## Background
A university robotics team enters an outdoor sample return contest. With no driver, a robot leaves its home base, finds small objects scattered over a park and brings them back. The team needs a six-wheeled sample return rover and builds one a year. Students must have it running early, to leave a season for software. A small machining and welding shop makes the pieces, and students assemble them with hand tools.

## Goals
- Lift a sample of up to 1 kg, 100 mm wide and 200 mm tall, off level ground, although the rover may stop 40 mm off the mark.
- Drive at 1 m/s on grass and turn on the spot.
- Climb a 20° slope.
- Keep all wheels on the ground when any one of them stands on a 100 mm stone.
- Run 2 hours at an average of 280 W.
- See all round from at least 1.2 m up, and find its way without satellites or compass.
- Stop and stay put, on that slope too, when a button is pressed, a radio pause arrives or the supply fails.

## Constraints
- Contest limits: 80 kg, and a 1.5 m cube in every working position.
- It passes a door 950 mm wide.
- Supply: the team's own 36 V, 144 Wh tool batteries, 90 x 71 x 165 mm, changed without tools.
- The camera has a 1/4-20 tripod thread. Sensor masts stand on four M6 screws on a 100 mm circle. The wheel test rig takes six M5 screws on a 52 mm circle.
- Grass, grit and showers.
- Budget: 30,000 USD for bought parts, material and shop work.
- The shop has no furnace for heat treatment after welding, and there is no money for moulds. Its mill travels 800 x 500 mm.

# The design

## What the park asks of the rover
I budget 71 kg for the rover. With a sample that is 72 kg, or 706 N, and 118 N a wheel if the load is shared evenly. Three cases size the structure:

- **Stone:** one wheel takes three times its share, 350 N.
- **Turn on the spot:** at a friction of 0.8 each tyre is pushed sideways with up to 94 N at the ground.
- **Slope:** 706 N x sin 20° = 242 N, or 4.6 N m a wheel at a tyre radius of 114 mm.

Energy is 280 W x 2 h = 560 Wh. Three packs hold 432 Wh, so it takes four, with 576 Wh.

## Choices that fix the layout

| Question | Chosen | Rejected, and why |
|---|---|---|
| Uneven ground | rockers and bogies, joined by a differential bar | Rigid axles: with a front wheel on a 100 mm stone, the middle one hangs 49 mm in the air |
| Steering | skidding | Steered corners: four more drives, drivers and pivots to pay for |
| Picking up | wide clamshell on a lift | Jointed arm: more drives, and a small gripper must be aimed more closely than 40 mm |
| Leg material | welded aluminium tube | Carbon tube: the eight aluminium tubes weigh about 2 kg, so it saves little, and it needs bonded joints |

## Six wheels that share the load
The rocker axis lies 430 mm behind the front axle and 210 mm ahead of the bogie pivot. The front wheel therefore takes 210/640 of a side's load and each bogie wheel half the rest: a third each.

A 100 mm stone under the middle wheel tilts the bogie 13.8° and the rocker 4.2° the other way. Together that is 18°, inside the 25° stop. With rocker and bogie both at their stops, the middle axle rises to 39 mm below the floor. Its drive, 31.5 mm in radius there, stays 8 mm under the floor.

The front tube is 44 x 3 mm. The stone gives 350 N x 0.43 m = 150 N m, or 41 MPa at the hub, and about 61 MPa at the lever's weld if the link takes it all. Without a furnace I count on only about 100 MPa beside a weld; fatigue there is still to be worked out. Bearing seats are bored after welding, when the legs have finished moving.

Each rocker turns on two 6005 bearings, 37 mm between centres. The differential bar runs across the deck, which leaves the box free for electronics. With the grabber's 8 kg and a sample 0.69 m ahead, the two links together hold 9 x 9.81 x 0.69 / 0.157 = about 390 N, less what the packs behind the axis balance.

## Drives that can skid
Each wheel has a 36 V gear motor on its own axle line, so no chain crosses a pivot.

| Need | Per wheel or in all | Available |
|---|---|---|
| 20° slope | 4.6 N m | 10.5 N m rated |
| Turn on the spot | 118 x 0.8 x 1.70 m = 160 N m | 6 x 10.5 / 0.114 x 0.384 = 212 N m |
| Hold on the slope | 4.6 N m | brake 0.5 x 43 = 21 N m |
| Speed | 1 m/s | 100 rpm on 228 mm: 1.19 m/s |

Skidding would load the gearbox's 12 mm shaft in bending at every turn. The wheel hub therefore runs in two 6804 bearings of its own, which take up to about 850 N in a turn.

## A grabber that forgives 40 mm
The lips open 208 mm, so a 100 mm sample may be 54 mm off fore and aft. The arms' arc moves the jaws 17 mm fore and aft while they come down over a 200 mm sample, which leaves about 45 mm. Sideways there are 88 mm each way between the jaw actuators. Arms and upper links form a parallelogram, so the jaws stay upright while they rise.

One 500 N screw actuator pushes an 85 mm crank. If all 9 kg hang at the arms' tips, 347 mm out, level arms need 30.6 N m and the crank gives 42. At the top they need 20 and it gives 34; at the bottom, 29 against 37. Two balance springs add a margin. The screw locks itself, so a held sample stays up without power.

Two 200 N actuators close the jaws with about 60 N at each lip on a 100 mm sample, and 39 N when shut. Where the lips slip under it, the jaws' floors then carry the sample from below.

## Pieces, materials and processes
At one rover a year nothing repays a mould. The budget points to plate, tube and bar, with printing where a shape is awkward. The box is 624 x 430 mm, so each of its plates fits the mill's travel.

| Pieces | Material | Process, and what it asks |
|---|---|---|
| Floor, end and side walls | 6061-T6, 10 mm | milled; the edges of floor and end walls are thick enough for M4 threads, so no corner brackets |
| Deck, bulkheads, arms, cheeks, frame plates | 6061-T6 | laser, then holes finished in a jig |
| Lid, trays, jaws | 5052-H32 | laser; the jaws folded |
| Leg tubes, mast, post | 6061-T6 tube | sawn, coped or drilled, welded |
| Rocker and bogie hubs, motor sleeves | 6061-T6 | turned with stock in their seats |
| Wheel hubs, shafts, pivot pins | stainless 303 | turned |
| Rim halves | 5052-H32 | spun, all twelve over one mandrel |
| Motor covers, base of the camera head, sensor brackets | PA12 | powder printed |
| Motors, actuators, tyres, sensors, drivers | bought | |

## Finding the way and stopping
A panning camera stands at 1,386 mm on the mast. A sun sensor, laser scanner, ranging radio, inertial unit and wheel encoders replace satellites and compass. A second camera looks down between the jaws.

Stop button, drive switch and radio pause lie in one loop. It opens the contactor and takes away the drivers' enable, so springs close the wheel brakes. Loss of supply does the same.

## Cables past moving joints
Each motor has one 7 mm cable with a plug at either end. The front ones run partly inside the tubes, the others on top of the bogie tubes. Slack hangs under the floor. The grabber's cables follow the upper links. Drivers and braking clamp stand on a plate that drops out below the floor.

## Assembly and service
1. Join floor and front wall, with the lift shaft; add trays, rear wall and bulkheads, and wire the inside.
2. Fit deck and side walls.
3. Weld the legs in a jig, finish their seats, fit the drives, then hang the legs and connect the bar.
4. Add the grabber, lid, mast and post.
5. Slide the packs down their docks and strap them.

A wheel comes off by six screws. Packs change by hand.

## Check against the brief
- **Sample:** lifting force and room met, picking up to be tested; a 200 mm sample stays about 30 mm below the camera's bracket. 40 mm off the mark: the open jaws clear the sample, with only about 5 mm to spare. If play and sag use that up, the jaws must open wider.
- **1 m/s:** met, 1.19 m/s at 36 V; grass, at a drag of 0.1, asks 71 of the motors' 553 N. **Turning:** torque met at a friction of 0.8, 187 of 212 N m with that drag; grippier ground eats the margin.
- **20° slope:** torque met, 5.9 of 10.5 N m on grass, and brakes, 4.6 of 21 N m; grip and tipping to be tested.
- **100 mm stone:** joint travel met, 18° of 25°; climbing it to be tested.
- **2 hours:** missed with aged or cold packs. The nominal 576 Wh give 2.06 h, but each pack must still give 560 / 4 = 140 Wh, which only nearly new ones do. With a fifth pack, 560 / 5 = 112 Wh each would be enough. Rear wall and combiner take only four, so a place for it, its dock and its fused input have to be worked out, with about 1.6 kg more to carry; the model doesn't have it yet. Until then the team keeps two-hour runs to warm packs that have given 140 Wh each in a discharge test.
- **View:** met, 1,386 mm against 1,200 mm, and ±180°. **Finding the way:** to be tested.
- **Stopping:** provided for; to be tested.
- **80 kg:** 71 kg is a budget, to be weighed.
- **1.5 m cube:** height missed; 1,447 mm on level ground, but 1,627 mm when rocker and bogie at their stops hang a rear wheel 180 mm lower. The upper mast must lose 150 mm, which leaves the camera at 1,236 mm. Length met; with level arms and open jaws, 1,419 mm, or about 1,470 mm with a rear wheel swung fully back. **Door:** met, 854 of 950 mm.
- **Batteries and interfaces:** met; docks for the 90 x 71 x 165 mm packs, a 1/4-20 screw, four M6 on 100 mm, six M5 on 52 mm. **Grass, grit and showers:** gasket, seals, filters and drains fitted; to be tested.
- **Early start:** not shown; delivery and shop times have to be asked for. **Hand tools:** enough once the shop has pressed in bearings, bushes and pins.
- **Budget:** not costed; parts and shop work must be priced before release. Skidding, stock tube and the absence of moulds serve it.

One hazard I don't accept: the scanner looks under the shut jaws only with the lift at its top, so with the lift lower or a wide sample held, a child close ahead may go unseen and be run down. Before release, added distance sensors must see past the grabber in all these positions and stop the wheels for whatever stands higher than a 200 mm sample; set lower, they would halt the rover short of its finds. This need is still missed: where the sensors stand, how they judge height on a slope and how far ahead they must see to stop the rover from full speed have to be worked out and tried, and the model doesn't have them yet. Until then the rover drives only on closed-off ground, with a student at the radio pause.

Still open:
- The level mast camera sees the ground only from roughly 3.5 m on with a 1-inch sensor, and from further off with a smaller one. It needs a wedge that tilts it down, or a shorter lens.
- The thin jaws can twist if one actuator leads; the software must keep both in step by their potentiometers.
- The shut lips stop about 4 mm apart; if the team expects finds that thin, the lips must be longer.
- The lift actuator's cable hangs to 171 mm above the ground, where tall growth could catch it; it needs a guard.

design.py (build123d, millimetres) builds the pieces and their assembly, and ends with product, the parts list, where each made piece names the folder of its shop programs. Its other words: bodies: what moves as one, the first standing still; joins: how the copies of a body hold; joints: a tree, each at 0 in the pose drawn; stops: copies that meet at the end of a range; loops: pins that close a linkage; rolls: how it runs on the floor; springs: their two ends; cables: drawn only; order: each copy with the way it comes from, and how far; show: about six seconds of the product at work; along: threaded on before the wire is fixed; yearly: how many are made in a year; spec: the ratings, loads, sizes and flows of such a product; drives: what moves each axis; tools: tool points with their payload. Part 1 of 5:

FILE: design.py
"""Six-wheeled sample return rover: rocker-bogie legs, a clamshell grabber and a camera mast.

The front points to -x, the left side is -y, and the rocker axis lies at x = 0.
"""

from collections import namedtuple
from functools import cache
from math import asin, atan2, cos, degrees, hypot, radians, sin, sqrt, tan

from build123d import *


SIDES = (-1, 1)  # left, right
UP, DOWN, AHEAD, BACK = (0, 0, 1), (0, 0, -1), (-1, 0, 0), (1, 0, 0)
ON, CORNER = (Align.CENTER, Align.CENTER, Align.MIN), (Align.MIN,) * 3
PITCH = {3: 0.5, 4: 0.7, 5: 0.8, 6: 1, 8: 1.25, 10: 1.5, 16: 1.5}  # ISO coarse; M16 x 1.5 for the sockets
CLEAR = {3: 3.4, 4: 4.5, 5: 5.5, 6: 6.6, 8: 9}
LEAD_IN, N7 = 0.5, 0.015  # chamfers; what a bearing's housing is bored under size
EDGE_BREAK = 0.3  # the chamfer on cut edges that a hand meets; pieces under 300 long are tumbled instead


def polar(length, angle, start=(0, 0)):
    return start[0] + length * cos(radians(angle)), start[1] + length * sin(radians(angle))


def ring_of(count, diameter, first=45):
    return [polar(diameter / 2, first + k * 360 / count) for k in range(count)]


def both(*values):
    return [s * v for v in values for s in SIDES]


def grid(xs, ys):
    return [(x, y) for x in xs for y in ys]


def bearing_of(a, b):
    return degrees(atan2(b[1] - a[1], b[0] - a[0]))


def span(a, b):
    return hypot(b[0] - a[0], b[1] - a[1])


# ---- Chassis
BODY_L, BODY_W, BODY_H, FLOOR_Z = 624, 430, 212, 270
PLATE = 10
BODY_CORNER_R = 0.5  # the side walls' corners are eased for the hand
END_X, SIDE_Y = BODY_L / 2, BODY_W / 2
IN_X, IN_Y, IN_Z = END_X - PLATE, SIDE_Y - PLATE, BODY_H / 2 - PLATE
DECK_Z, MID_Z = FLOOR_Z + BODY_H, FLOOR_Z + BODY_H / 2
BULKHEAD_X = 82  # two bulkheads behind the inner screw columns
ROW_X, ROW_Y, ROW_Z = both(40, 130, 190, 250), both(50, 130), BODY_H / 2 - PLATE / 2
COLUMN_X, COLUMN_Z = both(END_X - PLATE / 2, BULKHEAD_X), both(26, 78)
SIDE_SCREWS = grid(ROW_X, both(ROW_Z)) + grid(COLUMN_X, COLUMN_Z)
EDGE_THREAD = 12
BAY_X, BAY_L, BAY_H = 196, 202, 184  # the two X-ribbed bays of a side
BAY_STEPS = ((10, 5), (36, 8))  # rib width and pocket depth of the two terraces
POCKET_R = 6
NICHE_W, NICHES = 134, ((16, 92, 8), (-92, 6, 2))  # between the bays: bottom, top, depth
RIM, RIB, SKIN = 18, 20, 4  # floor and end walls are pocketed inside
FLOOR_TOP = FLOOR_Z + SKIN
WALL_POCKET_R = 12
ROOMS = ((-IN_X + RIM, -BULKHEAD_X - RIB / 2), (-BULKHEAD_X + RIB / 2, BULKHEAD_X - RIB / 2), (BULKHEAD_X + RIB / 2, IN_X - RIM))
LID_END, LID_T = 80, 3
GASKET_T, GASKET_SET = 2, 1.4  # the foam under the lid, free and screwed down
LID_Z, DECK_WINDOWS = DECK_Z + GASKET_SET, (ROOMS[0], (ROOMS[1][0], LID_END - 16))
LID_SCREWS = grid((-285, -160, 0, LID_END - 8), both(196)) + grid((-294, LID_END - 8), both(70))
HATCH_AT, HATCH_L, HATCH_W, HATCH_T = (-236, 54), 106, 222, 3
HATCH_STRIP = (64, 14, 3)
HATCH_STRIPS = [(HATCH_AT[0], HATCH_AT[1] + y) for y in both(HATCH_W / 2 - 9)]
HATCH_SCREW_X = both(22)
HATCH_SCREWS = [(x + dx, y) for x, y in HATCH_STRIPS for dx in HATCH_SCREW_X]
SOCKET_D, SOCKET_BACK, SOCKET_NOSE, SOCKET_H, PLUG_END = 16, 8, 15, 13, 46  # keyed round connectors, measured from the panel
SOCKET_FLATS, SOCKET_NUT_H, SOCKET_WELL = 20, 3, (12, 5)  # the well for the contacts: diameter, floor
FLOOR_SOCKETS = [(x, s * 165) for s in SIDES for x in (-130, 165, 125)] + [(-245, 135)]  # front, middle and rear motor of each side; the lift
DRAINS = grid((-240, 0), both(178))  # one in each shut pocket of the floor
FAN, FAN_H, FAN_PITCH, FANS = 80, 25, 71.5, grid(both(102), (360,))  # both blow in, through filters on the front wall
OUTLET, OUTLET_PITCH, OUTLETS = 60, 50, grid((240,), both(156))  # the air leaves through filters under the rear bay
FAN_SCREWS = [(y + u, z + v) for y, z in FANS for u, v in grid(both(FAN_PITCH / 2), both(FAN_PITCH / 2))]
OUTLET_SCREWS = [(x + u, y + v) for x, y in OUTLETS for u, v in grid(both(OUTLET_PITCH / 2), both(OUTLET_PITCH / 2))]
FILTER_H, FILTER_THREAD, AIRWAY = 10, 8, 4  # AIRWAY: how much an opening is smaller than its fan or filter

# ---- Rockers and bogies
TYRE_D, TYRE_W, TRACK = 228, 86, 768
AXLE_Z = TYRE_D / 2
AXLES = ((-430, AXLE_Z), (0, AXLE_Z), (420, AXLE_Z))
ROCKER, BOGIE, LEG_Y = (0, 332), (210, 230), 275
ROCKER_SWING, BOGIE_SWING = 20, (-35, 25)  # at both stops together, the middle motor stays under the floor
ROCKER_TUBE, BOGIE_TUBE, TUBE_WALL = 44, 40, 3
FRONT_ANGLE, REAR_ANGLE = bearing_of(ROCKER, AXLES[0]), -15.5
BOSS_Y = SIDE_Y - NICHES[1][2]
BOSS_FLANGE, BOSS_FLANGE_T, BOSS_D, BOSS_H, BOSS_NOSE, BOSS_L = 92, 8, 64, 20, 31, 30
BOSS_SCREWS = ring_of(4, 78)
PIVOT_D, PIVOT_HEAD, PIVOT_OD, PIVOT_B = 25, 32, 47, 12  # 6005 bearings
PIVOT_SPACER, PIVOT_SEAT = 25, 26
PIVOT_Y = BOSS_Y + BOSS_L  # inner face of the inner bearing
PIVOT_END = PIVOT_Y + 2 * PIVOT_B + PIVOT_SPACER
HUB_D, HUB_Y, HUB_L, HUB_LIP = 57, BOSS_Y + BOSS_H + 1, 72, 42
CIRCLIP_T, CIRCLIP_GROOVE, CIRCLIP_SLOT = 1.75, 49.5, 1.85  # DIN 472, 47
DOWEL, M6_FIT, DOWEL_GRIP = 8, 0.01, 0.01  # the hardened stop pins; what an m6 pin is over size, and a stock dowel reamer under size
ROCKER_DOWEL_L, ROCKER_DOWEL_OUT, BOGIE_DOWEL_L, BOGIE_DOWEL_OUT = 24, 8.5, 40, 7
ROCKER_STOP_R, NOTCH_W, NOTCH_DEPTH = 24.5, 10, 8
NOTCH_ANGLE = ROCKER_SWING - 2 * degrees(asin((NOTCH_W - DOWEL) / 4 / ROCKER_STOP_R))
KNEE_FROM, KNEE_L, KNEE_H, KNEE_W = 160, 25, 50, 48
KNEE = polar(KNEE_FROM, REAR_ANGLE, ROCKER)
KNEE_SCREWS = ((9, 17), (16, 0), (9, -17))
KNEE_DOWEL, KNEE_DOWELS = 6, grid((18.5,), both(17.5))  # through the block and both cheeks: they carry the bogie
CHEEK_T, CHEEK_R = 6, 26
CHEEK_PIVOT = polar(span(KNEE, BOGIE), bearing_of(KNEE, BOGIE) - REAR_ANGLE)
BOGIE_HUB_D, BOGIE_HUB_L, BOGIE_STOP_R = 52, KNEE_W - 2.4, 19
BOGIE_PIN, BOGIE_BUSH, BOGIE_PILOT, BOGIE_WASHER_T = 16, 18, 12, 1.5
BOGIE_PIN_L = KNEE_W + CHEEK_T + BOGIE_WASHER_T + 0.1

# ---- Wheel drives, measured outward from the gearbox's face
RIM_BEAD, RIM_FLANGE, RIM_T, RIM_W, RIM_R = 100.8, 130, 2.5, 36, 4  # bead seat of an ETRTO 4 inch rim
RIM_BOLTS = ring_of(4, 76)
WHEEL_Z = 48
DRIVE_Y = TRACK / 2 - WHEEL_Z
MOTOR_D, GEARBOX_L, MOTOR_L, BRAKE_D, BRAKE_L, ENCODER_L = 52, 58, 48, 46, 25, 7  # it ends outboard of the lift arms and the packs
BRAKE_Z = -GEARBOX_L - MOTOR_L
MOTOR_END = GEARBOX_L + MOTOR_L + BRAKE_L + ENCODER_L
MOTOR_PILOT, MOTOR_PILOT_H, MOTOR_SHAFT, MOTOR_SHAFT_L = 32, 3, 12, 32
MOTOR_SCREWS, COVER_SCREWS = ring_of(4, 44), ring_of(2, 38, 0)
SLEEVE_D, SLEEVE_BORE, SLEEVE_BACK, SLEEVE_NOSE = 60, 53, 87, 35
WHEEL_BEARING, WHEEL_BEARING_B, WHEEL_SPACER, COLLAR_WASHER = 20, 7, 11, 2.5  # two 6804 bearings, clamped on the hub and free to slide in the sleeve
WHEEL_BEARING_Z = [MOTOR_PILOT_H + COLLAR_WASHER + k * (WHEEL_BEARING_B + WHEEL_SPACER) for k in range(2)]
SEAL_D, SEAL_B, SEAL_RAMP = 25, 4, (0.8, 2)  # 25 x 32 x 4 seal; its lead-in on the hub, to DIN 3760
WHEEL_FLANGE, WHEEL_FLANGE_T, WHEEL_PILOT, WHEEL_PCD = 63, 6, 24, 52
WHEEL_SCREWS = ring_of(6, WHEEL_PCD, 0)
WHEEL_KEY, WHEEL_KEY_L, WHEEL_KEY_Z = 4, 20, 18
COVER_T, COVER_SOCKET_Z, COVER_SOCKET_R = 3, -122, 35
COVER_GAP = 0.6  # the cover seats on the brake, and stays clear of the sleeve however the lengths add up
COVER_NUT_R = 31.5  # the socket's lock nut lies in a hexagon pocket inside the cover
MOTOR_LEAN = [90 - bearing_of(axle, pivot) for axle, pivot in zip(AXLES, (ROCKER, BOGIE, BOGIE))]  # each sleeve is welded on so that its motor's socket points up the tube
VALVE_Z, VALVE_HOLE = 14, 8.5
TYRE_BEAD = RIM_BEAD - 0.4  # the rubber under the bead's wire grips the seat
TREAD_BLOCKS, TREAD_DEPTH, TREAD_GROOVES = 36, 3, (-21, 0, 21)  # a regular block tread
MOTOR_CABLE, CABLE_LEAN = 7, 25  # on the bogie it lies so far inboard of the tube's top
TIES, CABLE_SLOTS, CABLE_SLOT = (132, 156), (160, 300), (44, 10)  # from the axle: ties on the bogie; slots inboard on the rocker

# ---- Differential
LINK_Y, LINK_Z, LEVER_X, BAR_X = 261, 488.5, -10, 122
LEVER_T, LEVER_ROOT, LEVER_TIP = 10, 19, 10
ROD_BALL, BALL_W, BALL_SPACER, ROD_END_H = 12.7, 9, 3, 30  # M6 rod ends
LEVER_Y = LINK_Y + BALL_W / 2 + BALL_SPACER
BAR_Z, BAR_T, BAR_R, BAR_TIP = LINK_Z + BALL_W / 2 + BALL_SPACER, 10, 40, 11
POST_JOURNAL, POST_COLLAR = 16, 34
BAR_HUB_D, BAR_HUB_T, BAR_SCREWS = 52, 5, ring_of(4, 42)  # the screws on the bar's top hold a hub under it, which lengthens the bush's seat
BUSH_L = 17  # of the bushes in the bogies and the bar
POST_SEAT = BAR_Z - BAR_HUB_T - 1 - DECK_Z
POST_TOP = POST_SEAT + BUSH_L + 0.2
JAM_NUT_H, LINK_THREAD, LINK_D = 3, 15, 10
LINK_BODY = BAR_X - LEVER_X - 2 * (ROD_END_H + JAM_NUT_H + 3)

# ---- Grabber lift
LIFT, ARM_L, ARM_UP, LINK_RISE = (-342, 286), 347, 32, 166
LIFT_RANGE = (-19 - ARM_UP, 50 - ARM_UP)  # lowest, the shut lips reach into a dip; highest, the scanner looks under them
LIFT_SWEEP, LIFT_PICK = -15 - ARM_UP, -17.2 - ARM_UP  # on level ground: the open lips skim it; the shut lips meet on it
ARM_ANGLE = 180 - ARM_UP
WRIST = polar(ARM_L, ARM_ANGLE, LIFT)
UPPER, TOP = (LIFT[0], LIFT[1] + LINK_RISE), (WRIST[0], WRIST[1] + LINK_RISE)
WALL_U = -END_X - LIFT[0]  # from the lift's pivots back to the front wall
FRAME_Y, FRAME_T, PIVOT_GAP = 164, 6, 8
FRAME_OUT = FRAME_Y + FRAME_T
ARM_Y, ARM_T, ARM_ROOT, ARM_TIP = FRAME_OUT + PIVOT_GAP + 1.2, 6, 28, 15
ARM_HUB_D, ARM_HUB_T, ARM_HUB_SCREWS = 54, 14, ring_of(3, 40, 60)
SHAFT_D, SHAFT_END, SHAFT_BUSH = 20, 16, 23
SHAFT_L = 2 * (ARM_Y + ARM_T + ARM_HUB_T - 0.2)
ARM_KEY, ARM_KEY_L, ARM_KEY_Y = 5, 18, ARM_Y + 9.6
BRACKET_T, BRACKET_SCREWS = 16, (12, 36)
BRACKET_Y = ARM_Y - 1.7 - BRACKET_T
STAY_T, STAY_SCREWS = 10, (-14, 8)
SPRING_TOP, SPRING_EAR, SPRING_Y, SPRING_D, SPRING_WIRE = (23, 75), (26, 34), 152, 15, 1.4
SPRING_ENDS = ((WRIST[0] + SPRING_EAR[0], WRIST[1] + SPRING_EAR[1]), (UPPER[0] + SPRING_TOP[0], UPPER[1] + SPRING_TOP[1]))
CRANK_R, CRANK_LAG, CRANK_HUB, CRANK_ROOT, CRANK_W, TAB_T, TAB_R = 85, 102, 22, 16, 28, 10, 11  # crank and actuator under the floor
CRANK_KEY, CRANK_KEY_L = 6, 25
CRANK_PIN, RAM_PIN, RAM_Y = polar(CRANK_R, ARM_ANGLE + CRANK_LAG, LIFT), (-90, 215), 97
CRANK_Y = RAM_Y + TAB_T / 2 - CRANK_W / 2
RAM_CLOSED, RAM_FORK = 205, 19.6
LUG_SCREWS = both(25)
LINK_TUBE, LINK_WALL, LINK_OVER = 19, 2, 12
RAIL_H, PANEL_L, PANEL_T, PANEL_BOLTS = 25, 160, 3, (25, 130)
PANEL_W = 2 * (ARM_Y + LINK_TUBE)
WALL_SOCKETS = [(-176, 405), (176, 405), (-176, 372)]  # left jaw actuator, right one, grabber camera
GRIP_CABLE, LINK_TIES = 4, (128, 178)  # their cables are tied along the upper links
SCANNER_X, SCANNER_Z, SCANNER_W, SCANNER_H = -384, 296, 60, 87
SCANNER_SCREWS, SCANNER_LEAD, SCANNER_WAY = grid(both(20), (316, 328)), (17, 347), 18  # the way passes an RJ45 plug
SCANNER_GAP = -END_X - SCANNER_X - SCANNER_W / 2

# ---- Jaws; u runs back and w up from the arms' tips
HINGE_U, FRAME_BAR, FRAME_POST = 74, 15, 17
CROSS_ROD_D, CROSS_RODS = 16, (76, 144)
FRAME_WINDOWS = ((38, 18), (97, 20), (123, 20))  # middle, height
LINED_WINDOWS = ((-1, 1), (-1, 2), (1, 2))  # side and number of the windows that a cable passes
JAW_T, JAW_BEND, JAW_FLOOR, JAW_BACK, JAW_TILT = 2, 2, 130, 60, 28
JAW_W = 2 * (FRAME_Y - 1.2)
JAW_HINGE, JAW_PIN, JAW_NECK, JAW_TOE, JAW_EYE = (112, 154), (102, 112), (90, 102), 12, 12
JAW_RANGE = (-13, 18)  # shut, open
LATTICE_BAR, LATTICE_PITCH, LATTICE_BORDER = 3.5, 20, 10
LIP_T, LIP_W, LIP_OUT, LIP_RIVETS = 3, 24, 4, grid((10,), (0, *both(70, 140)))
JAW_LINK_L, JAW_LINK_T, JAW_LINK_R = 90, 2.5, 7
SLIDER_U, SLIDER_L, SLIDER_H, SLIDER_T = 18, 48, 18, 15.5
PUSHER_Y, PUSHER_W, PUSHER_D, PUSHER_H, PUSHER_SCREWS = 147, 18, 20, 124, (22, 54)
SLIDER_OUT = PUSHER_Y + PUSHER_W / 2
SLIDER_Y, JAW_LINK_Y = SLIDER_OUT - SLIDER_T, SLIDER_OUT + 1.1
FRAME_LEG, FRAME_SHIN = 27, 14  # the leg under the frame's bar: its width, and that behind the guide
GUIDE_W, GUIDE_H, GUIDE_ENDS, GUIDE_SCREWS = 9, 6.5, (-130, -60), (-125, -105, -85, -65)  # size 9 miniature profile rail
CARRIAGE_W, CARRIAGE_L, CARRIAGE_H, CARRIAGE_SCREWS = 20, 28.9, 10, grid(both(7.5), both(5))
EYE_AT, EYE_TILT, EYE, EYE_SCREWS = (-30, 118), 30, (30, 30, 20), both(11)  # the camera that looks down between the jaws, from above a held sample


def jaw_pin(opened=0):
    """Where a link holds the rear jaw, as (u, w)."""
    return polar(span(JAW_HINGE, JAW_PIN), bearing_of(JAW_HINGE, JAW_PIN) + JAW_TILT + opened, (HINGE_U, 0))


def slider_height(opened=0):
    u, w = jaw_pin(opened)
    return w - sqrt(JAW_LINK_L**2 - (u - SLIDER_U) ** 2)


def ram_length(lifted=0):
    return span(RAM_PIN, polar(CRANK_R, ARM_ANGLE + CRANK_LAG - lifted, LIFT))


# ---- Mast, post, lamp
MAST, MAST_D, MAST_JOINT, MAST_TOP = (220, 155), 76, 890, 1292
SPLICE_L, SPLICE_SCREW_Z, SPLICE_SCREWS = 90, 16, ((60, 180, 300), (0, 120, 240))  # the screws under and over the joint
POST, POST_D, SHELF_Z, SHELF_T = (214, -150), 48, 795, 3
FOOT, FOOT_T, FOOT_SCREWS = 100, 6, ring_of(4, 100)
ANGLE, ANGLE_T, ANGLE_ENDS = 25, 3, (-150, 208)
ANGLE_X = MAST[0] - MAST_D / 2
U_BOLT_Z, U_BOLT_R = SHELF_Z - 15, MAST_D / 2 + 3
SHELF_X, SHELF_Y, SHELF_STEP = (ANGLE_X - ANGLE, 252), (-178, 72), (242, -72)
SHELF_BOLTS = grid((ANGLE_X - 15,), (-130, -40, 50))
STOP_AT, SWITCH_AT = (209, -30), (204, 8)
STOP_BOX, STOP_BOX_AT, BOX_WALL = (64, 90, 80), (218, -21), 2.5
STOP_BOX_SCREWS = grid(both(STOP_BOX[0] / 2 - 5), both(STOP_BOX[1] / 2 - 5))
BOX_CABLE_Z = 759
RADIO, RADIO_AT, RADIO_SCREWS = (50, 90, 100), (205, -134), grid(both(14), (30,))
ANTENNAS = ((9, 70, 0), (9, 40, 165))  # back, up, turn from upright
PAUSE, PAUSE_AT, PAUSE_SCREWS = (64, 36, 54), (214, 52), grid(both(20), (0,))
LAMP, LAMP_SCREWS = (215, 8), ring_of(3, 79, 0)
MAIN_SWITCH = (266, 76)
GROMMET, GROMMET_WAYS, FOOT_DRAIN = 24, ring_of(3, 11, 270), 3  # grommets shut the deck under mast and post, and a slit in each foot lets the rain out
DECK_WAYS = ((MAST, GROMMET), (POST, GROMMET), (MAIN_SWITCH, 22.3), (LAMP, 10))

# ---- Camera head, measured from the top of the mast
HEAD_PLUG, HEAD_PLUG_SCREWS = 24, (0, 120, 240)
HEAD_X, HEAD_W, HEAD_FLOOR, HEAD_H = (-28, 32), 62, 4, 38
SERVO_X, SERVO_W, SERVO_H, SERVO_SCREWS = (-52, 13), 40, 30, ((-17, 24), (5, 24))
HEAD_CABLE_X, HEAD_CABLE_Z, SERVO_PLUG_X = 20, 18, 8
PAN_BORE, PAN_OD, PAN_B, PAN_PLATE_T = 25, 37, 7, 8.5  # 6805 bearing
PAN_PLATE_SCREWS = grid((-22, 24), both(25.5))
PAN_Z, PAN_BAR_X, PAN_BAR_W, PAN_BAR_T = 49, (-37, 32), 58, 14
HORN_SCREWS, RISER_SCREWS, NOSE_SCREWS = ring_of(2, 16, 90), grid((-4,), both(22.5)), both(12)
NOSE, RISER_X, RISER_T = (36, 44), (-30, 22), 13
CAMERA_X, CAMERA_W, CAMERA_H, TRIPOD_X = (-55, 19), 34, 36, -14
C_MOUNT, C_PITCH = 25.4, 0.794  # the lens thread, 1-32 UN
CAMERA_Z = PAN_Z + PAN_BAR_T + RISER_T
SUN_SEAT, SUN_TILT, SUN, SUN_SCREWS, SUN_FOOT_SCREWS = (-50, 17), 28, (29, 28, 22), both(7), grid((-22,), both(8))

# ---- Batteries
PACK_Y, PACK_W, PACK_L, PACK_H, PACK_Z = (-144, -48, 48, 144), 90, 71, 165, 308
DOCK_T, DOCK_Z, DOCK_H, DOCK_SCREWS, DOCK_LEAD = 34, 296, 166, (320, 440), 400
STRAP_Z, STRAP_W, STRAP_T = 390, 25, 1.5
ANCHOR_Y, ANCHOR, ANCHOR_L, ANCHOR_SCREWS, ANCHOR_SLOT = 191, (24, 20), 56, both(20), (14, 5, 28)
ANCHOR_SCREW_Y = 199

# ---- Electronics inside the chassis
STANDOFF_H, TRAY_T = 15, 5
TRAY_Z = FLOOR_TOP + STANDOFF_H
TRAY_TOP = TRAY_Z + TRAY_T
TRAYS = {"front": ((-186, 0), 186, 240), "middle": ((-4, 0), 128, 364), "rear": ((190, 0), 216, 244)}
TRAY_TOPS = {"front": TRAY_TOP, "middle": TRAY_TOP, "rear": FLOOR_Z}  # fuses and contactor lie under the lid; the heat plate is unplugged through the bulkhead, and drops out
HEAT_WINDOW, HEAT_SCREWS = ((100, 280), both(114)), grid((90, 290), (0, *both(100)))
Unit = namedtuple("Unit", "tray places size holes")  # size: length, width, height; holes in its 3 mm base
UNITS = {
    "Computer": Unit("front", [(-186, 0)], (156, 228, 92), grid(both(60), both(108))),
    "Converter 12 V": Unit("middle", [(-4, -138)], (110, 64, 32), grid(both(49), (0,))),
    "Inertial unit": Unit("middle", [(-38, 14)], (48, 44, 16), grid(both(19), (0,))),
    "Fuse block": Unit("middle", [(26, 14)], (64, 48, 28), grid(both(27), (0,))),
    "Contactor": Unit("middle", [(14, 64)], (68, 44, 58), grid(both(29), (0,))),
    "Battery combiner": Unit("middle", [(0, 130)], (96, 80, 34), grid(both(43), (0,))),
    "Wheel driver": Unit("rear", [(150, y) for y in (-28, 28, 84)], (84, 52, 26), grid(both(37), (0,))),
    "Actuator driver": Unit("rear", [(150, -84)], (84, 52, 20), grid(both(37), (0,))),
    "Braking clamp": Unit("rear", [(236, -42)], (76, 130, 36), grid(both(33), both(45))),
    "Converter 5 V": Unit("rear", [(236, 70)], (76, 56, 26), grid(both(33), (0,))),
}
UNIT_TURN = {"front": 0, "middle": 0, "rear": 180}  # all terminals face the middle bay or lie in it
UNIT_BASE = 3
BOARD_AT, BOARD, BOARD_T, BOARD_HOLES, BOARD_STANDOFF = (-4, -58), (110, 84), 1.6, grid(both(50), both(37)), 10
BOARD_Z = TRAY_TOP + BOARD_STANDOFF
BOARD_PLUGS = {"supply": (-38, 35), "fan 1": (-20, 35), "inertial unit": (0, 35), "fan 2": (20, 35), "lamp": (36, 35), "servo": (48, 24), "wheel driver 3": (48, 12), "wheel driver 2": (48, 0),
               "wheel driver 1": (48, -12), "actuator driver": (48, -25), "coil": (36, -35), "stop loop": (14, -35), "driver logic": (-26, -34), "USB": (-46, -8)}


# ======== Features that many pieces share

Bore = namedtuple("Bore", "at along d depth kind blind")


def holes(points, z, d, depth, kind="drill", blind=False):
    """Holes down from the face at height z; kind is drill, ream or tap."""
    return [Bore((x, y, z), DOWN, d, depth, kind, blind) for x, y in points]


def edge_threads(points, z, along, d=4, depth=EDGE_THREAD):
    return [Bore((x, y, z), along, d, depth, "tap", True) for x, y in points]


def pilot(bore):
    """Diameter and full depth of the drill that goes before the tap or reamer."""
    if bore.kind == "tap":
        return round(bore.d - PITCH[bore.d], 2), bore.depth + 3 * PITCH[bore.d] * bore.blind
    if bore.kind == "ream":
        return round(bore.d - (0.1 if bore.blind else 0.2), 1), bore.depth + bore.blind
    return bore.d, bore.depth


def drill(bores):
    """Cuts the holes into the part being built; blind ones end in the drill's point."""
    for kind in dict.fromkeys(b[2:] for b in bores):
        same = [b for b in bores if b[2:] == kind]
        d, depth = pilot(same[0])
        mouths = [Plane(b.at, z_dir=b.along) for b in same]
        with Locations(*mouths):
            Cylinder(same[0].d / 2, same[0].depth, align=ON, mode=Mode.SUBTRACT)
            if same[0].blind:
                Cylinder(d / 2, depth, align=ON, mode=Mode.SUBTRACT)
        if same[0].blind:
            with Locations(*[m.offset(depth) for m in mouths]):
                Cone(d / 2, 0, d / 2 / tan(radians(59)), align=ON, mode=Mode.SUBTRACT)


def outline(corners):
    """A polygon through (x, y) or (x, y, corner radius)."""
    if sum(a[0] * b[1] - b[0] * a[1] for a, b in zip(corners, [*corners[1:], corners[0]])) < 0:
        corners = corners[::-1]
    with BuildSketch() as shape:
        Polygon(*[c[:2] for c in corners], align=None)
        for x, y, r in [c for c in corners if len(c) == 3]:
            fillet(shape.vertices().sort_by_distance((x, y, 0))[0], r)
    return shape.sketch


def window(xs, ys, r):
    return outline([(xs[0], ys[0], r), (xs[1], ys[0], r), (xs[1], ys[1], r), (xs[0], ys[1], r)])


def tapered(root, tip, length, angle=0):
    """Two circles and the tangents between them."""
    lean = 90 - degrees(asin((root - tip) / length))
    end = polar(length, angle)
    with BuildSketch() as shape:
        with BuildLine():
            ThreePointArc(polar(root, angle + lean), polar(-root, angle), polar(root, angle - lean))
            Line(polar(root, angle - lean), polar(tip, angle - lean, end))
            ThreePointArc(polar(tip, angle - lean, end), polar(tip, angle, end), polar(tip, angle + lean, end))
            Line(polar(tip, angle + lean, end), polar(root, angle + lean))
        make_face()
    return shape.sketch


def arc_slot(centre, radius, first, last, width):
    with BuildSketch() as shape:
        SlotArc(Edge.make_three_point_arc(*[polar(radius, a, centre) for a in (first, (first + last) / 2, last)]), width)
    return shape.sketch


def raise_by(sketch, height, z=0, mode=Mode.ADD):
    """Extrudes a sketch upward from height z in the part being built."""
    extrude(Pos(0, 0, z) * sketch, amount=height, dir=UP, mode=mode)


def block(xs, ys, zs, mode=Mode.ADD):
    with Locations((xs[0], ys[0], zs[0])):
        Box(xs[1] - xs[0], ys[1] - ys[0], zs[1] - zs[0], align=CORNER, mode=mode)


def peg(d, length, at=(0, 0, 0), along=UP, mode=Mode.ADD):
    with Locations(Plane(at, z_dir=along)):
        Cylinder(d / 2, length, align=ON, mode=mode)


def steps(start, *lengths, inside=False):
    """A lathe profile of (radius, z) from (diameter, end z) steps, with a lead-in on each outer corner."""
    sign, points, z = -1 if inside else 1, [], start
    for k, (d, end) in enumerate(lengths):
        r = d / 2
        before = lengths[k - 1][0] / 2 if k else r - sign * 9
        after = lengths[k + 1][0] / 2 if k + 1 < len(lengths) else r - sign * 9
        points += [(r - sign * LEAD_IN, z), (r, z + LEAD_IN)] if sign * (r - before) > 1.2 else [(r, z)]
        points += [(r, end - LEAD_IN), (r - sign * LEAD_IN, end)] if sign * (r - after) > 1.2 else [(r, end)]
        z = end
    return points


def turn(outside, inside=None, mode=Mode.ADD):
    """Revolves the section between two profiles in the part being built."""
    inside = inside or [(0, outside[0][1]), (0, outside[-1][1])]
    revolve(Plane.XZ * outline([*outside, *inside[::-1]]), Axis.Z, mode=mode)


def keyway(shaft, key):
    """DIN 6885: the hub's groove reaches this far from the axis."""
    return shaft / 2 + {4: 1.8, 5: 2.3, 6: 2.8}[key]


def key_floor(shaft, key):
    return shaft / 2 - {4: 2.5, 5: 3, 6: 3.5}[key]


def key_seat(shaft, key, length, z):
    """Cuts a round-ended seat on the +X side of the shaft being built."""
    with BuildSketch(mode=Mode.PRIVATE) as seat:
        SlotOverall(length, key, rotation=90)
    extrude(Plane.YZ.offset(key_floor(shaft, key)) * Pos(0, z) * seat.sketch, amount=key, dir=(1, 0, 0), mode=Mode.SUBTRACT)


# ======== Chassis


def bay_pocket(rib, quarter):
    """One of the four triangles between the ribs of a bay, about the bay's middle; quarter 0 points right, 1 up."""
    far, half = (BAY_L / 2, BAY_H / 2) if quarter % 2 == 0 else (BAY_H / 2, BAY_L / 2)
    apex = rib / 2 * hypot(far, half) / half
    reach = (far - apex) * half / far
    return Rot(0, 0, 90 * quarter) * outline([(apex, 0, POCKET_R), (far, -reach, POCKET_R), (far, reach, POCKET_R)])


def niche(bottom, top):
    return window(both(NICHE_W / 2), (bottom, top), POCKET_R)


BOSS_AT = (0, ROCKER[1] - MID_Z)
SIDE_HOLES = holes(SIDE_SCREWS, PLATE, CLEAR[4], PLATE) + holes([(x, y + BOSS_AT[1]) for x, y in BOSS_SCREWS], BOSS_Y - IN_Y, 6, BOSS_Y - IN_Y, "tap")


def make_side_wall():
    with BuildPart() as wall:
        raise_by(window(both(END_X), both(BODY_H / 2), BODY_CORNER_R), PLATE)
        for rib, depth in BAY_STEPS:
            raise_by(Sketch([f for x in both(BAY_X) for q in range(4) for f in (Pos(x, 0) * bay_pocket(rib, q)).faces()]), depth, PLATE - depth, Mode.SUBTRACT)
        for bottom, top, depth in NICHES:
            raise_by(niche(bottom, top), depth, PLATE - depth, Mode.SUBTRACT)
        peg(PIVOT_HEAD, PLATE, (*BOSS_AT, 0), mode=Mode.SUBTRACT)
        drill(SIDE_HOLES)
    return wall.part


def tray_posts(tray):
    (x, y), length, width = TRAYS[tray]
    return HEAT_SCREWS if tray == "rear" else [(x + u, y + v) for u, v in grid(both(length / 2 - 6), both(width / 2 - 6))]


def rim_threads():
    """The tapped holes round the edge of floor and deck."""
    sides = [b for s in SIDES for b in edge_threads(grid(ROW_X, (s * IN_Y,)), PLATE / 2, (0, -s, 0))]
    return sides + [b for s in SIDES for b in edge_threads(grid((s * IN_X,), ROW_Y), PLATE / 2, (-s, 0, 0))]


FLOOR_POCKETS = [(xs, ys) for xs, rib in zip(ROOMS, (RIB / 4, RIB / 4, TRAYS["rear"][2] / 2)) for ys in ((-IN_Y + RIM, -rib), (rib, IN_Y - RIM))]
TRAY_POSTS = tray_posts("front") + tray_posts("middle")
FLOOR_HOLES = (holes(OUTLET_SCREWS + TRAY_POSTS + DRAINS, SKIN, CLEAR[4], SKIN) + holes(HEAT_SCREWS, PLATE, 4, PLATE, "tap") + holes(FLOOR_SOCKETS, SKIN, SOCKET_D + 0.5, SKIN)
               + holes([(RAM_PIN[0] + x, RAM_Y) for x in LUG_SCREWS], SKIN, CLEAR[5], SKIN))


def make_floor():
    with BuildPart() as floor:
        Box(2 * IN_X, 2 * IN_Y, PLATE, align=ON)
        for xs, ys in FLOOR_POCKETS:
            raise_by(window(xs, ys, WALL_POCKET_R), PLATE - SKIN, SKIN, Mode.SUBTRACT)
        raise_by(window(*HEAT_WINDOW, WALL_POCKET_R), PLATE, mode=Mode.SUBTRACT)
        drill(FLOOR_HOLES + rim_threads() + holes(OUTLETS, SKIN, OUTLET - AIRWAY, SKIN))
    return floor.part


def on_wall(points):
    return [(y, z - MID_Z) for y, z in points]


BRACKET_BOLTS = grid(both(BRACKET_Y + BRACKET_T / 2), [LIFT[1] + w for w in BRACKET_SCREWS])
STAY_BOLTS = grid(both(FRAME_OUT - STAY_T / 2), [UPPER[1] + w for w in STAY_SCREWS])
ANCHOR_BOLTS = grid(both(ANCHOR_SCREW_Y), [STRAP_Z + w for w in ANCHOR_SCREWS])
END_SCREWS = grid(ROW_Y, both(ROW_Z))
WALL_EDGE_THREADS = [b for s in SIDES for b in edge_threads(grid((s * IN_Y,), COLUMN_Z), PLATE / 2, (-s, 0, 0))]
FRONT_POCKETS = [(xs, both(IN_Z - 6)) for xs in ((-146, -6), (6, 146))]
REAR_POCKETS = [((y - 38, y + 38), both(IN_Z - 6)) for y in PACK_Y]
FRONT_HOLES = (holes(END_SCREWS, PLATE, CLEAR[4], PLATE) + holes(on_wall(BRACKET_BOLTS + STAY_BOLTS), PLATE, CLEAR[5], PLATE)
               + holes(on_wall(WALL_SOCKETS), PLATE, SOCKET_D, PLATE, "tap")
               + holes(on_wall(SCANNER_SCREWS + FAN_SCREWS), SKIN, CLEAR[4], SKIN) + holes(on_wall([SCANNER_LEAD]), SKIN, SCANNER_WAY, SKIN))
FRONT_OPENINGS = holes(on_wall(FANS), SKIN, FAN - AIRWAY, SKIN)
REAR_HOLES = (holes(END_SCREWS, PLATE, CLEAR[4], PLATE) + holes(on_wall(ANCHOR_BOLTS), PLATE, 4, PLATE, "tap")
              + holes(on_wall(grid(PACK_Y, DOCK_SCREWS)), SKIN, CLEAR[4], SKIN) + holes(on_wall(grid(PACK_Y, (DOCK_LEAD,))), SKIN, 10, SKIN))


def end_wall(pockets, bores):
    with BuildPart() as wall:
        Box(2 * IN_Y, BODY_H, PLATE, align=ON)
        for xs, ys in pockets:
            raise_by(window(xs, ys, WALL_POCKET_R), PLATE - SKIN, SKIN, Mode.SUBTRACT)
        drill(bores + WALL_EDGE_THREADS)
    return wall.part


def make_front_wall():
    return end_wall(FRONT_POCKETS, FRONT_HOLES + FRONT_OPENINGS)


def make_rear_wall():
    return end_wall(REAR_POCKETS, REAR_HOLES)


def make_bulkhead():
    with BuildPart() as bulkhead:
        Box(2 * IN_Y, 2 * IN_Z, PLATE, align=ON)
        for xs in ((-IN_Y + 24, -10), (10, IN_Y - 24)):
            raise_by(window(xs, both(IN_Z - 22), 24), PLATE, mode=Mode.SUBTRACT)
        drill(WALL_EDGE_THREADS)
    return bulkhead.part


def around(centre, points):
    return [(centre[0] + x, centre[1] + y) for x, y in points]


FOOT_BOLTS = around(MAST, FOOT_SCREWS) + around(POST, FOOT_SCREWS)
DECK_HOLES = (rim_threads() + holes(LID_SCREWS + around(LAMP, LAMP_SCREWS), PLATE, 4, PLATE, "tap")
              + holes(FOOT_BOLTS, PLATE, 6, PLATE, "tap") + holes([(BAR_X, 0)], PLATE, POST_JOURNAL, PLATE, "ream"))


def make_deck():
    with BuildPart() as deck:
        Box(2 * IN_X, 2 * IN_Y, PLATE, align=ON)
        for xs in DECK_WINDOWS:
            raise_by(window(xs, both(IN_Y - RIM), WALL_POCKET_R), PLATE, mode=Mode.SUBTRACT)
        for at, d in DECK_WAYS:
            peg(d, PLATE, (*at, 0), mode=Mode.SUBTRACT)
        drill(DECK_HOLES)
    return deck.part


LID_HOLES = holes(HATCH_SCREWS, LID_T, 3, LID_T, "tap")


def lid_outline():
    return window((-END_X, LID_END), both(SIDE_Y), 2)


def make_lid_gasket():
    with BuildPart() as gasket:
        raise_by(lid_outline(), GASKET_T)
        raise_by(window((DECK_WINDOWS[0][0], DECK_WINDOWS[1][1]), both(IN_Y - RIM), WALL_POCKET_R), GASKET_T, mode=Mode.SUBTRACT)
        drill(holes(LID_SCREWS, GASKET_T, CLEAR[4], GASKET_T))
    return gasket.part


def make_lid():
    with BuildPart() as lid:
        raise_by(lid_outline(), LID_T)
        raise_by(Pos(*HATCH_AT) * window(both(HATCH_L / 2 - 9), both(HATCH_W / 2 - 20), 8), LID_T, mode=Mode.SUBTRACT)
        drill(holes(LID_SCREWS, LID_T, CLEAR[4], LID_T) + LID_HOLES)
    return lid.part


def make_hatch():
    with BuildPart() as hatch:
        raise_by(window(both(HATCH_L / 2), both(HATCH_W / 2), 4), HATCH_T)
        drill(holes([(x - HATCH_AT[0], y - HATCH_AT[1]) for x, y in HATCH_SCREWS], HATCH_T, 4, HATCH_T))
    return hatch.part


def make_hatch_strip():
    length, width, thick = HATCH_STRIP
    with BuildPart() as strip:
        raise_by(window(both(length / 2), both(width / 2), 3), thick)
        drill(holes(grid(HATCH_SCREW_X, (0,)), thick, CLEAR[3], thick))
    return strip.part


def unit_screws(tray):
    return [p for unit in UNITS.values() if unit.tray == tray for at in unit.places for p in around(at, unit.holes)]


def tray_threads(tray):
    x0, y0 = TRAYS[tray][0]
    board = around(BOARD_AT, BOARD_HOLES) if tray == "middle" else []
    return [bore for points, d in ((unit_screws(tray), 4), (board, 3)) for bore in holes(around((-x0, -y0), points), TRAY_T, d, TRAY_T, "tap")]


def tray_plate(tray):
    (x0, y0), length, width = TRAYS[tray]
    with BuildPart() as plate:
        raise_by(window(both(length / 2), both(width / 2), 5), TRAY_T)
        drill(holes([(x - x0, y - y0) for x, y in tray_posts(tray)], TRAY_T, CLEAR[4], TRAY_T) + tray_threads(tray))
    return plate.part


def make_computer_tray():
    return tray_plate("front")


def make_controller_tray():
    return tray_plate("middle")


def make_heat_plate():
    return tray_plate("rear")


def make_controller_board():
    with BuildPart() as board:
        Box(*BOARD, BOARD_T, align=ON)
        drill(holes(BOARD_HOLES, BOARD_T, 3.2, BOARD_T))
    return board.part


ANCHOR_HOLES = [Bore((ANGLE_T, ANCHOR_SCREW_Y - ANCHOR_Y, z), AHEAD, CLEAR[4], ANGLE_T, "drill", False) for z in ANCHOR_SCREWS]


def make_strap_anchor():
    at, width, length = ANCHOR_SLOT
    with BuildPart() as anchor:
        block((0, ANCHOR[0]), (0, ANGLE_T), both(ANCHOR_L / 2))
        block((0, ANGLE_T), (0, ANCHOR[1]), both(ANCHOR_L / 2))
        with BuildSketch(Plane.XZ):
            with Locations((at, 0)):
                SlotOverall(length + width, width, rotation=90)
        extrude(amount=-ANGLE_T, mode=Mode.SUBTRACT)
        drill(ANCHOR_HOLES)
    return anchor.part


# ======== Rockers, bogies and differential

BOSS_PROFILE = (steps(0, (BOSS_FLANGE, BOSS_FLANGE_T), (BOSS_D, BOSS_H), (BOSS_NOSE, BOSS_L)), steps(0, (PIVOT_SEAT, BOSS_L), inside=True))
BOSS_HOLES = holes(BOSS_SCREWS, BOSS_FLANGE_T, CLEAR[6], BOSS_FLANGE_T) + holes([(0, -ROCKER_STOP_R)], BOSS_H, DOWEL - DOWEL_GRIP, ROCKER_DOWEL_L - ROCKER_DOWEL_OUT, "ream", True)


def make_pivot_boss():
    with BuildPart() as boss:
        turn(*BOSS_PROFILE)
        drill(BOSS_HOLES)
    return boss.part


PIVOT_SHAFT_L = PIVOT_END - BOSS_Y - 0.3
PIVOT_SHAFT_PROFILE = steps(IN_Y - BOSS_Y, (PIVOT_HEAD - 0.04, 0), (PIVOT_SEAT + 0.05, BOSS_L - 1), (PIVOT_D - 0.01, PIVOT_SHAFT_L))  # g6: the leg slides off with its bearings
PIVOT_SHAFT_HOLES = holes([(0, 0)], PIVOT_SHAFT_L, 8, 22, "tap", True)


def make_pivot_shaft():
    with BuildPart() as shaft:
        turn(PIVOT_SHAFT_PROFILE)
        drill(PIVOT_SHAFT_HOLES)
    return shaft.part


BEARING_SPACER_PROFILE = (steps(0, (BOSS_NOSE, PIVOT_SPACER)), steps(0, (PIVOT_D + 0.5, PIVOT_SPACER), inside=True))


def make_bearing_spacer():
    with BuildPart() as spacer:
        turn(*BEARING_SPACER_PROFILE)
    return spacer.part


HUB_PROFILE = (steps(0, (HUB_D, HUB_L)), steps(0, (HUB_LIP, PIVOT_Y - HUB_Y), (PIVOT_OD - N7, HUB_L), inside=True))
HUB_GROOVE_Z = PIVOT_END - HUB_Y
CAP_GROOVE, CAP_GROOVE_Z, CAP_GROOVE_W = 48, HUB_L - 8.4, 2.5  # takes the barbs of the cap


def make_rocker_hub():
    with BuildPart() as hub:
        turn(*HUB_PROFILE)
        peg(CIRCLIP_GROOVE, CIRCLIP_SLOT, (0, 0, HUB_GROOVE_Z), mode=Mode.SUBTRACT)
        peg(CAP_GROOVE, CAP_GROOVE_W, (0, 0, CAP_GROOVE_Z), mode=Mode.SUBTRACT)
        raise_by(arc_slot((0, 0), ROCKER_STOP_R, 270 - NOTCH_ANGLE, 270 + NOTCH_ANGLE, NOTCH_W), NOTCH_DEPTH, mode=Mode.SUBTRACT)
    return hub.part


CAP_T, CAP_SKIRT, CAP_NECK, CAP_BORE, CAP_SPIGOT = 3, 9, 46.6, 44, 4  # between the tongues the skirt is cut down to a spigot
CAP_TONGUES, CAP_TONGUE_W, CAP_SLIT = (45, 135, 225, 315), 6, 3  # about 35 N to push on and 50 N to lever off
CAP_BEAD, CAP_CREST, CAP_RAMP_ON, CAP_RAMP_OFF = 47.8, (-7.2, -6.6), 20, 30
CAP_NOTCH, CAP_NOTCH_DEPTH = 8, 1.2  # for a screwdriver, underneath
CAP_RECESS = [(CAP_BEAD / 2, CAP_CREST[1]), (CAP_NECK / 2, CAP_CREST[1] + (CAP_BEAD - CAP_NECK) / 2 / tan(radians(CAP_RAMP_OFF))), (CAP_NECK / 2, 0)]
HUB_CAP_PROFILE = [(CAP_BEAD / 2 - (CAP_SKIRT + CAP_CREST[0]) * tan(radians(CAP_RAMP_ON)), -CAP_SKIRT), (CAP_BEAD / 2, CAP_CREST[0]), *CAP_RECESS, *steps(0, (HUB_D, CAP_T))]


def make_hub_cap():
    side = CAP_TONGUE_W / 2
    with BuildPart() as cap:
        turn(HUB_CAP_PROFILE)
        peg(CAP_BORE, CAP_SKIRT, (0, 0, -CAP_SKIRT), mode=Mode.SUBTRACT)
        with Locations(*[Rot(0, 0, a) for a in CAP_TONGUES]):
            block((side, HUB_D), (side, HUB_D), (-CAP_SKIRT, -CAP_SPIGOT), Mode.SUBTRACT)
            for ys in ((side, side + CAP_SLIT), (-side - CAP_SLIT, -side)):
                block((0, HUB_D), ys, (-CAP_SKIRT, 0), Mode.SUBTRACT)
        peg(CAP_NOTCH, CAP_NOTCH_DEPTH, (0, -HUB_D / 2, 0), mode=Mode.SUBTRACT)
    return cap.part


Tube = namedtuple("Tube", "d length root tip ways")  # from the middle of the hub at its root to that at its tip, or to a square end
FRONT_L, WELD_VENT = span(ROCKER, AXLES[0]), (50, 8, 4)  # the vent is on the inboard side
FRONT_TUBE = Tube(ROCKER_TUBE, FRONT_L, HUB_D, SLEEVE_D, [(FRONT_L - far, *CABLE_SLOT) for far in CABLE_SLOTS])
REAR_TUBE = Tube(ROCKER_TUBE, KNEE_FROM, HUB_D, 0, [WELD_VENT])
LEG_TUBE = Tube(BOGIE_TUBE, span(BOGIE, AXLES[1]), BOGIE_HUB_D, SLEEVE_D, [WELD_VENT])


def tube_ends(tube):
    """The saw cuts, which take the feather edge off each cope."""
    reach = lambda hub: round(sqrt(hub**2 - (tube.d - TUBE_WALL) ** 2) / 2) if hub else 0
    return reach(tube.root), tube.length - reach(tube.tip)


def coped_tube(tube):
    start, end = tube_ends(tube)
    with BuildPart() as leg:
        peg(tube.d, end - start, (start, 0, 0), BACK)
        peg(tube.d - 2 * TUBE_WALL, end - start, (start, 0, 0), BACK, Mode.SUBTRACT)
        for x, hub in ((0, tube.root), (tube.length, tube.tip)):
            if hub:
                peg(hub, 2 * tube.d, (x, 0, -tube.d), mode=Mode.SUBTRACT)
        with BuildSketch():
            for x, length, width in tube.ways:
                with Locations((x, 0)):
                    SlotOverall(length, width)
        extrude(amount=tube.d, mode=Mode.SUBTRACT)
    return leg.part


def make_front_tube():
    return coped_tube(FRONT_TUBE)


def make_rear_tube():
    return coped_tube(REAR_TUBE)


def make_bogie_tube():
    return coped_tube(LEG_TUBE)


LEVER_L = span(ROCKER, (LEVER_X, LINK_Z))
LEVER_HOLES = holes([(LEVER_L, 0)], LEVER_T, 6, LEVER_T, "ream")


def make_lever():
    with BuildPart() as lever:
        raise_by(tapered(LEVER_ROOT, LEVER_TIP, LEVER_L), LEVER_T)
        peg(HUB_D, LEVER_T, mode=Mode.SUBTRACT)
        drill(LEVER_HOLES)
    return lever.part


KNEE_HOLES = holes(KNEE_SCREWS, KNEE_W, 5, EDGE_THREAD, "tap", True) + edge_threads(KNEE_SCREWS, 0, UP, 5) + holes(KNEE_DOWELS, KNEE_W, KNEE_DOWEL - DOWEL_GRIP, KNEE_W, "ream")


def make_knee_block():
    with BuildPart() as knee:
        block((0, KNEE_L), both(KNEE_H / 2), (0, KNEE_W))
        drill(KNEE_HOLES)
    return knee.part


def cheek_outline():
    (u, v), r, top = CHEEK_PIVOT, CHEEK_R, KNEE_H / 2
    return outline([(0, top, 2), (u + 8, top, 34), (u + r + 6, v - r, r - 4), (u - r + 4, v - r, r - 4), (KNEE_L + 8, -top, 8), (0, -top, 2)])


CHEEK_HOLES = holes(KNEE_SCREWS, CHEEK_T, CLEAR[5], CHEEK_T) + holes(KNEE_DOWELS, CHEEK_T, KNEE_DOWEL, CHEEK_T, "ream")
OUTER_CHEEK_HOLES = CHEEK_HOLES + holes([CHEEK_PIVOT], CHEEK_T, BOGIE_PIN, CHEEK_T, "ream")

INNER_CHEEK_HOLES = CHEEK_HOLES + holes([CHEEK_PIVOT], CHEEK_T, BOGIE_PILOT, CHEEK_T, "ream")


def make_outer_cheek():
    with BuildPart() as cheek:
        raise_by(cheek_outline(), CHEEK_T)
        drill(OUTER_CHEEK_HOLES)
    return cheek.part


def make_inner_cheek():
    play = 0.4
    first, last = (90 - REAR_ANGLE - a for a in BOGIE_SWING[::-1])
    short = degrees(play / 2 / BOGIE_STOP_R)
    with BuildPart() as cheek:
        raise_by(cheek_outline(), CHEEK_T)
        raise_by(arc_slot(CHEEK_PIVOT, BOGIE_STOP_R, first + short, last - short, DOWEL + play), CHEEK_T, mode=Mode.SUBTRACT)
        drill(INNER_CHEEK_HOLES)
    return cheek.part


BOGIE_HUB_PROFILE = (steps(0, (BOGIE_HUB_D, BOGIE_HUB_L)), steps(0, (BOGIE_BUSH, BOGIE_HUB_L), inside=True))
BOGIE_HUB_HOLES = [Bore((0, BOGIE_STOP_R, 0), UP, DOWEL - DOWEL_GRIP, BOGIE_DOWEL_L - BOGIE_DOWEL_OUT, "ream", True)]


def make_bogie_hub():
    with BuildPart() as hub:
        turn(*BOGIE_HUB_PROFILE)
        drill(BOGIE_HUB_HOLES)
    return hub.part


PIN_THREAD, PIN_HEAD, PIN_HEAD_H, PIN_SOCKET = (-21, -8), 24, 3, 6
PIN_RELIEF = (7.7, PIN_THREAD[1], 0.5 - CHEEK_T)
BOGIE_PIN_PROFILE = steps(PIN_THREAD[0], (10, PIN_RELIEF[2]), (BOGIE_PILOT - 0.02, 0), (BOGIE_PIN - 0.04, BOGIE_PIN_L), (PIN_HEAD, BOGIE_PIN_L + PIN_HEAD_H))
BOGIE_PIN_HOLES = holes([(0, 0)], BOGIE_PIN_L + PIN_HEAD_H, PIN_SOCKET, 8, blind=True)


def relieve(d, start, end, thread):
    """The run-out groove of a thread."""
    turn([(thread / 2 + 0.1, start), (thread / 2 + 0.1, end)], [(d / 2, start), (d / 2, end)], Mode.SUBTRACT)


def make_bogie_pin():
    with BuildPart() as pin:
        turn(BOGIE_PIN_PROFILE)
        relieve(*PIN_RELIEF, 10)
        drill(BOGIE_PIN_HOLES)
        with BuildSketch(Plane.XY.offset(BOGIE_PIN_L + PIN_HEAD_H)):
            RegularPolygon(PIN_SOCKET / 2, 6, major_radius=False)
        extrude(amount=-PIN_SOCKET, mode=Mode.SUBTRACT)
    return pin.part


BAR_HOLES = holes([(0, 0)], BAR_T, BOGIE_BUSH, BAR_T, "ream") + holes(grid(both(LINK_Y), (0,)), BAR_T, 6, BAR_T, "tap") + holes(BAR_SCREWS, BAR_T, CLEAR[4], BAR_T)
BAR_POCKET_DEPTH = 6  # lightened from below


def bar_outline():
    with BuildSketch() as shape:
        add([tapered(BAR_R, BAR_TIP, LINK_Y, a) for a in (0, 180)])
    return shape.sketch


def bar_pocket():
    return outline([(28, -29, POCKET_R), (215, -8, POCKET_R), (215, 8, POCKET_R), (28, 29, POCKET_R)])


def make_differential_bar():
    with BuildPart() as bar:
        raise_by(bar_outline(), BAR_T)
        for a in (0, 180):
            raise_by(Rot(0, 0, a) * bar_pocket(), BAR_POCKET_DEPTH, BAR_T - BAR_POCKET_DEPTH, Mode.SUBTRACT)
        drill(BAR_HOLES)
    return bar.part


BAR_HUB_PROFILE = (steps(0, (BAR_HUB_D, BAR_HUB_T)), steps(0, (BOGIE_BUSH, BAR_HUB_T), inside=True))
BAR_HUB_HOLES = holes(BAR_SCREWS, BAR_HUB_T, 4, BAR_HUB_T, "tap")


def make_bar_hub():
    with BuildPart() as hub:
        turn(*BAR_HUB_PROFILE)
        drill(BAR_HUB_HOLES)
    return hub.part


BAR_POST_PROFILE = steps(0.5 - PLATE, (POST_JOURNAL - 0.02, 0), (POST_COLLAR, POST_SEAT), (POST_JOURNAL - 0.04, POST_TOP))
BAR_POST_HOLES = holes([(0, 0)], POST_TOP, 8.5, POST_TOP + PLATE - 0.5)


def make_bar_post():
    with BuildPart() as post:
        turn(BAR_POST_PROFILE)
        drill(BAR_POST_HOLES)
    return post.part


LINK_RELIEF = (4.4, LINK_BODY / 2, LINK_BODY / 2 + 2)
LINK_ROD_PROFILE = steps(-LINK_BODY / 2 - LINK_THREAD, (6, -LINK_BODY / 2), (LINK_D, LINK_BODY / 2), (6, LINK_BODY / 2 + LINK_THREAD))


def make_link_rod():
    d, near, far = LINK_RELIEF
    with BuildPart() as rod:
        turn(LINK_ROD_PROFILE)
        relieve(d, near, far, 6)
        relieve(d, -far, -near, 6)
    return rod.part


# ======== Wheel drives

SEAL_Z = SLEEVE_NOSE - SEAL_B
BEARING_END = WHEEL_BEARING_Z[1] + WHEEL_BEARING_B
SLEEVE_PROFILE = (steps(-SLEEVE_BACK, (SLEEVE_D, SLEEVE_NOSE)), steps(-SLEEVE_BACK, (SLEEVE_BORE, 0), (MOTOR_PILOT, SLEEVE_NOSE), inside=True))
SLEEVE_HOLES = holes(MOTOR_SCREWS, SLEEVE_NOSE, CLEAR[5], SLEEVE_NOSE)


def make_motor_sleeve():
    with BuildPart() as sleeve:
        turn(*SLEEVE_PROFILE)
        drill(SLEEVE_HOLES)
    return sleeve.part


WHEEL_SPACER_PROFILE = (steps(0, (WHEEL_BEARING + 4, WHEEL_SPACER)), [((WHEEL_BEARING + 0.2) / 2, z) for z in (0, WHEEL_SPACER)])


def make_wheel_spacer():
    with BuildPart() as spacer:
        turn(*WHEEL_SPACER_PROFILE)
    return spacer.part


WEB_Z, HUB_END = WHEEL_Z - RIM_T, WHEEL_Z + RIM_T
HUB_START, FLANGE_Z, HUB_JOURNAL = WHEEL_BEARING_Z[0] + 0.2, WEB_Z - WHEEL_FLANGE_T, WHEEL_BEARING - 0.01  # g6: the hub slides out of its bearings
WHEEL_HUB_PROFILE = [*steps(HUB_START, (HUB_JOURNAL, BEARING_END))[:2], (HUB_JOURNAL / 2, BEARING_END), (SEAL_D / 2 - SEAL_RAMP[0], BEARING_END), (SEAL_D / 2, BEARING_END + SEAL_RAMP[1]),
                     (SEAL_D / 2, FLANGE_Z), *steps(FLANGE_Z, (WHEEL_FLANGE, WEB_Z), (WHEEL_PILOT - 0.1, HUB_END))]
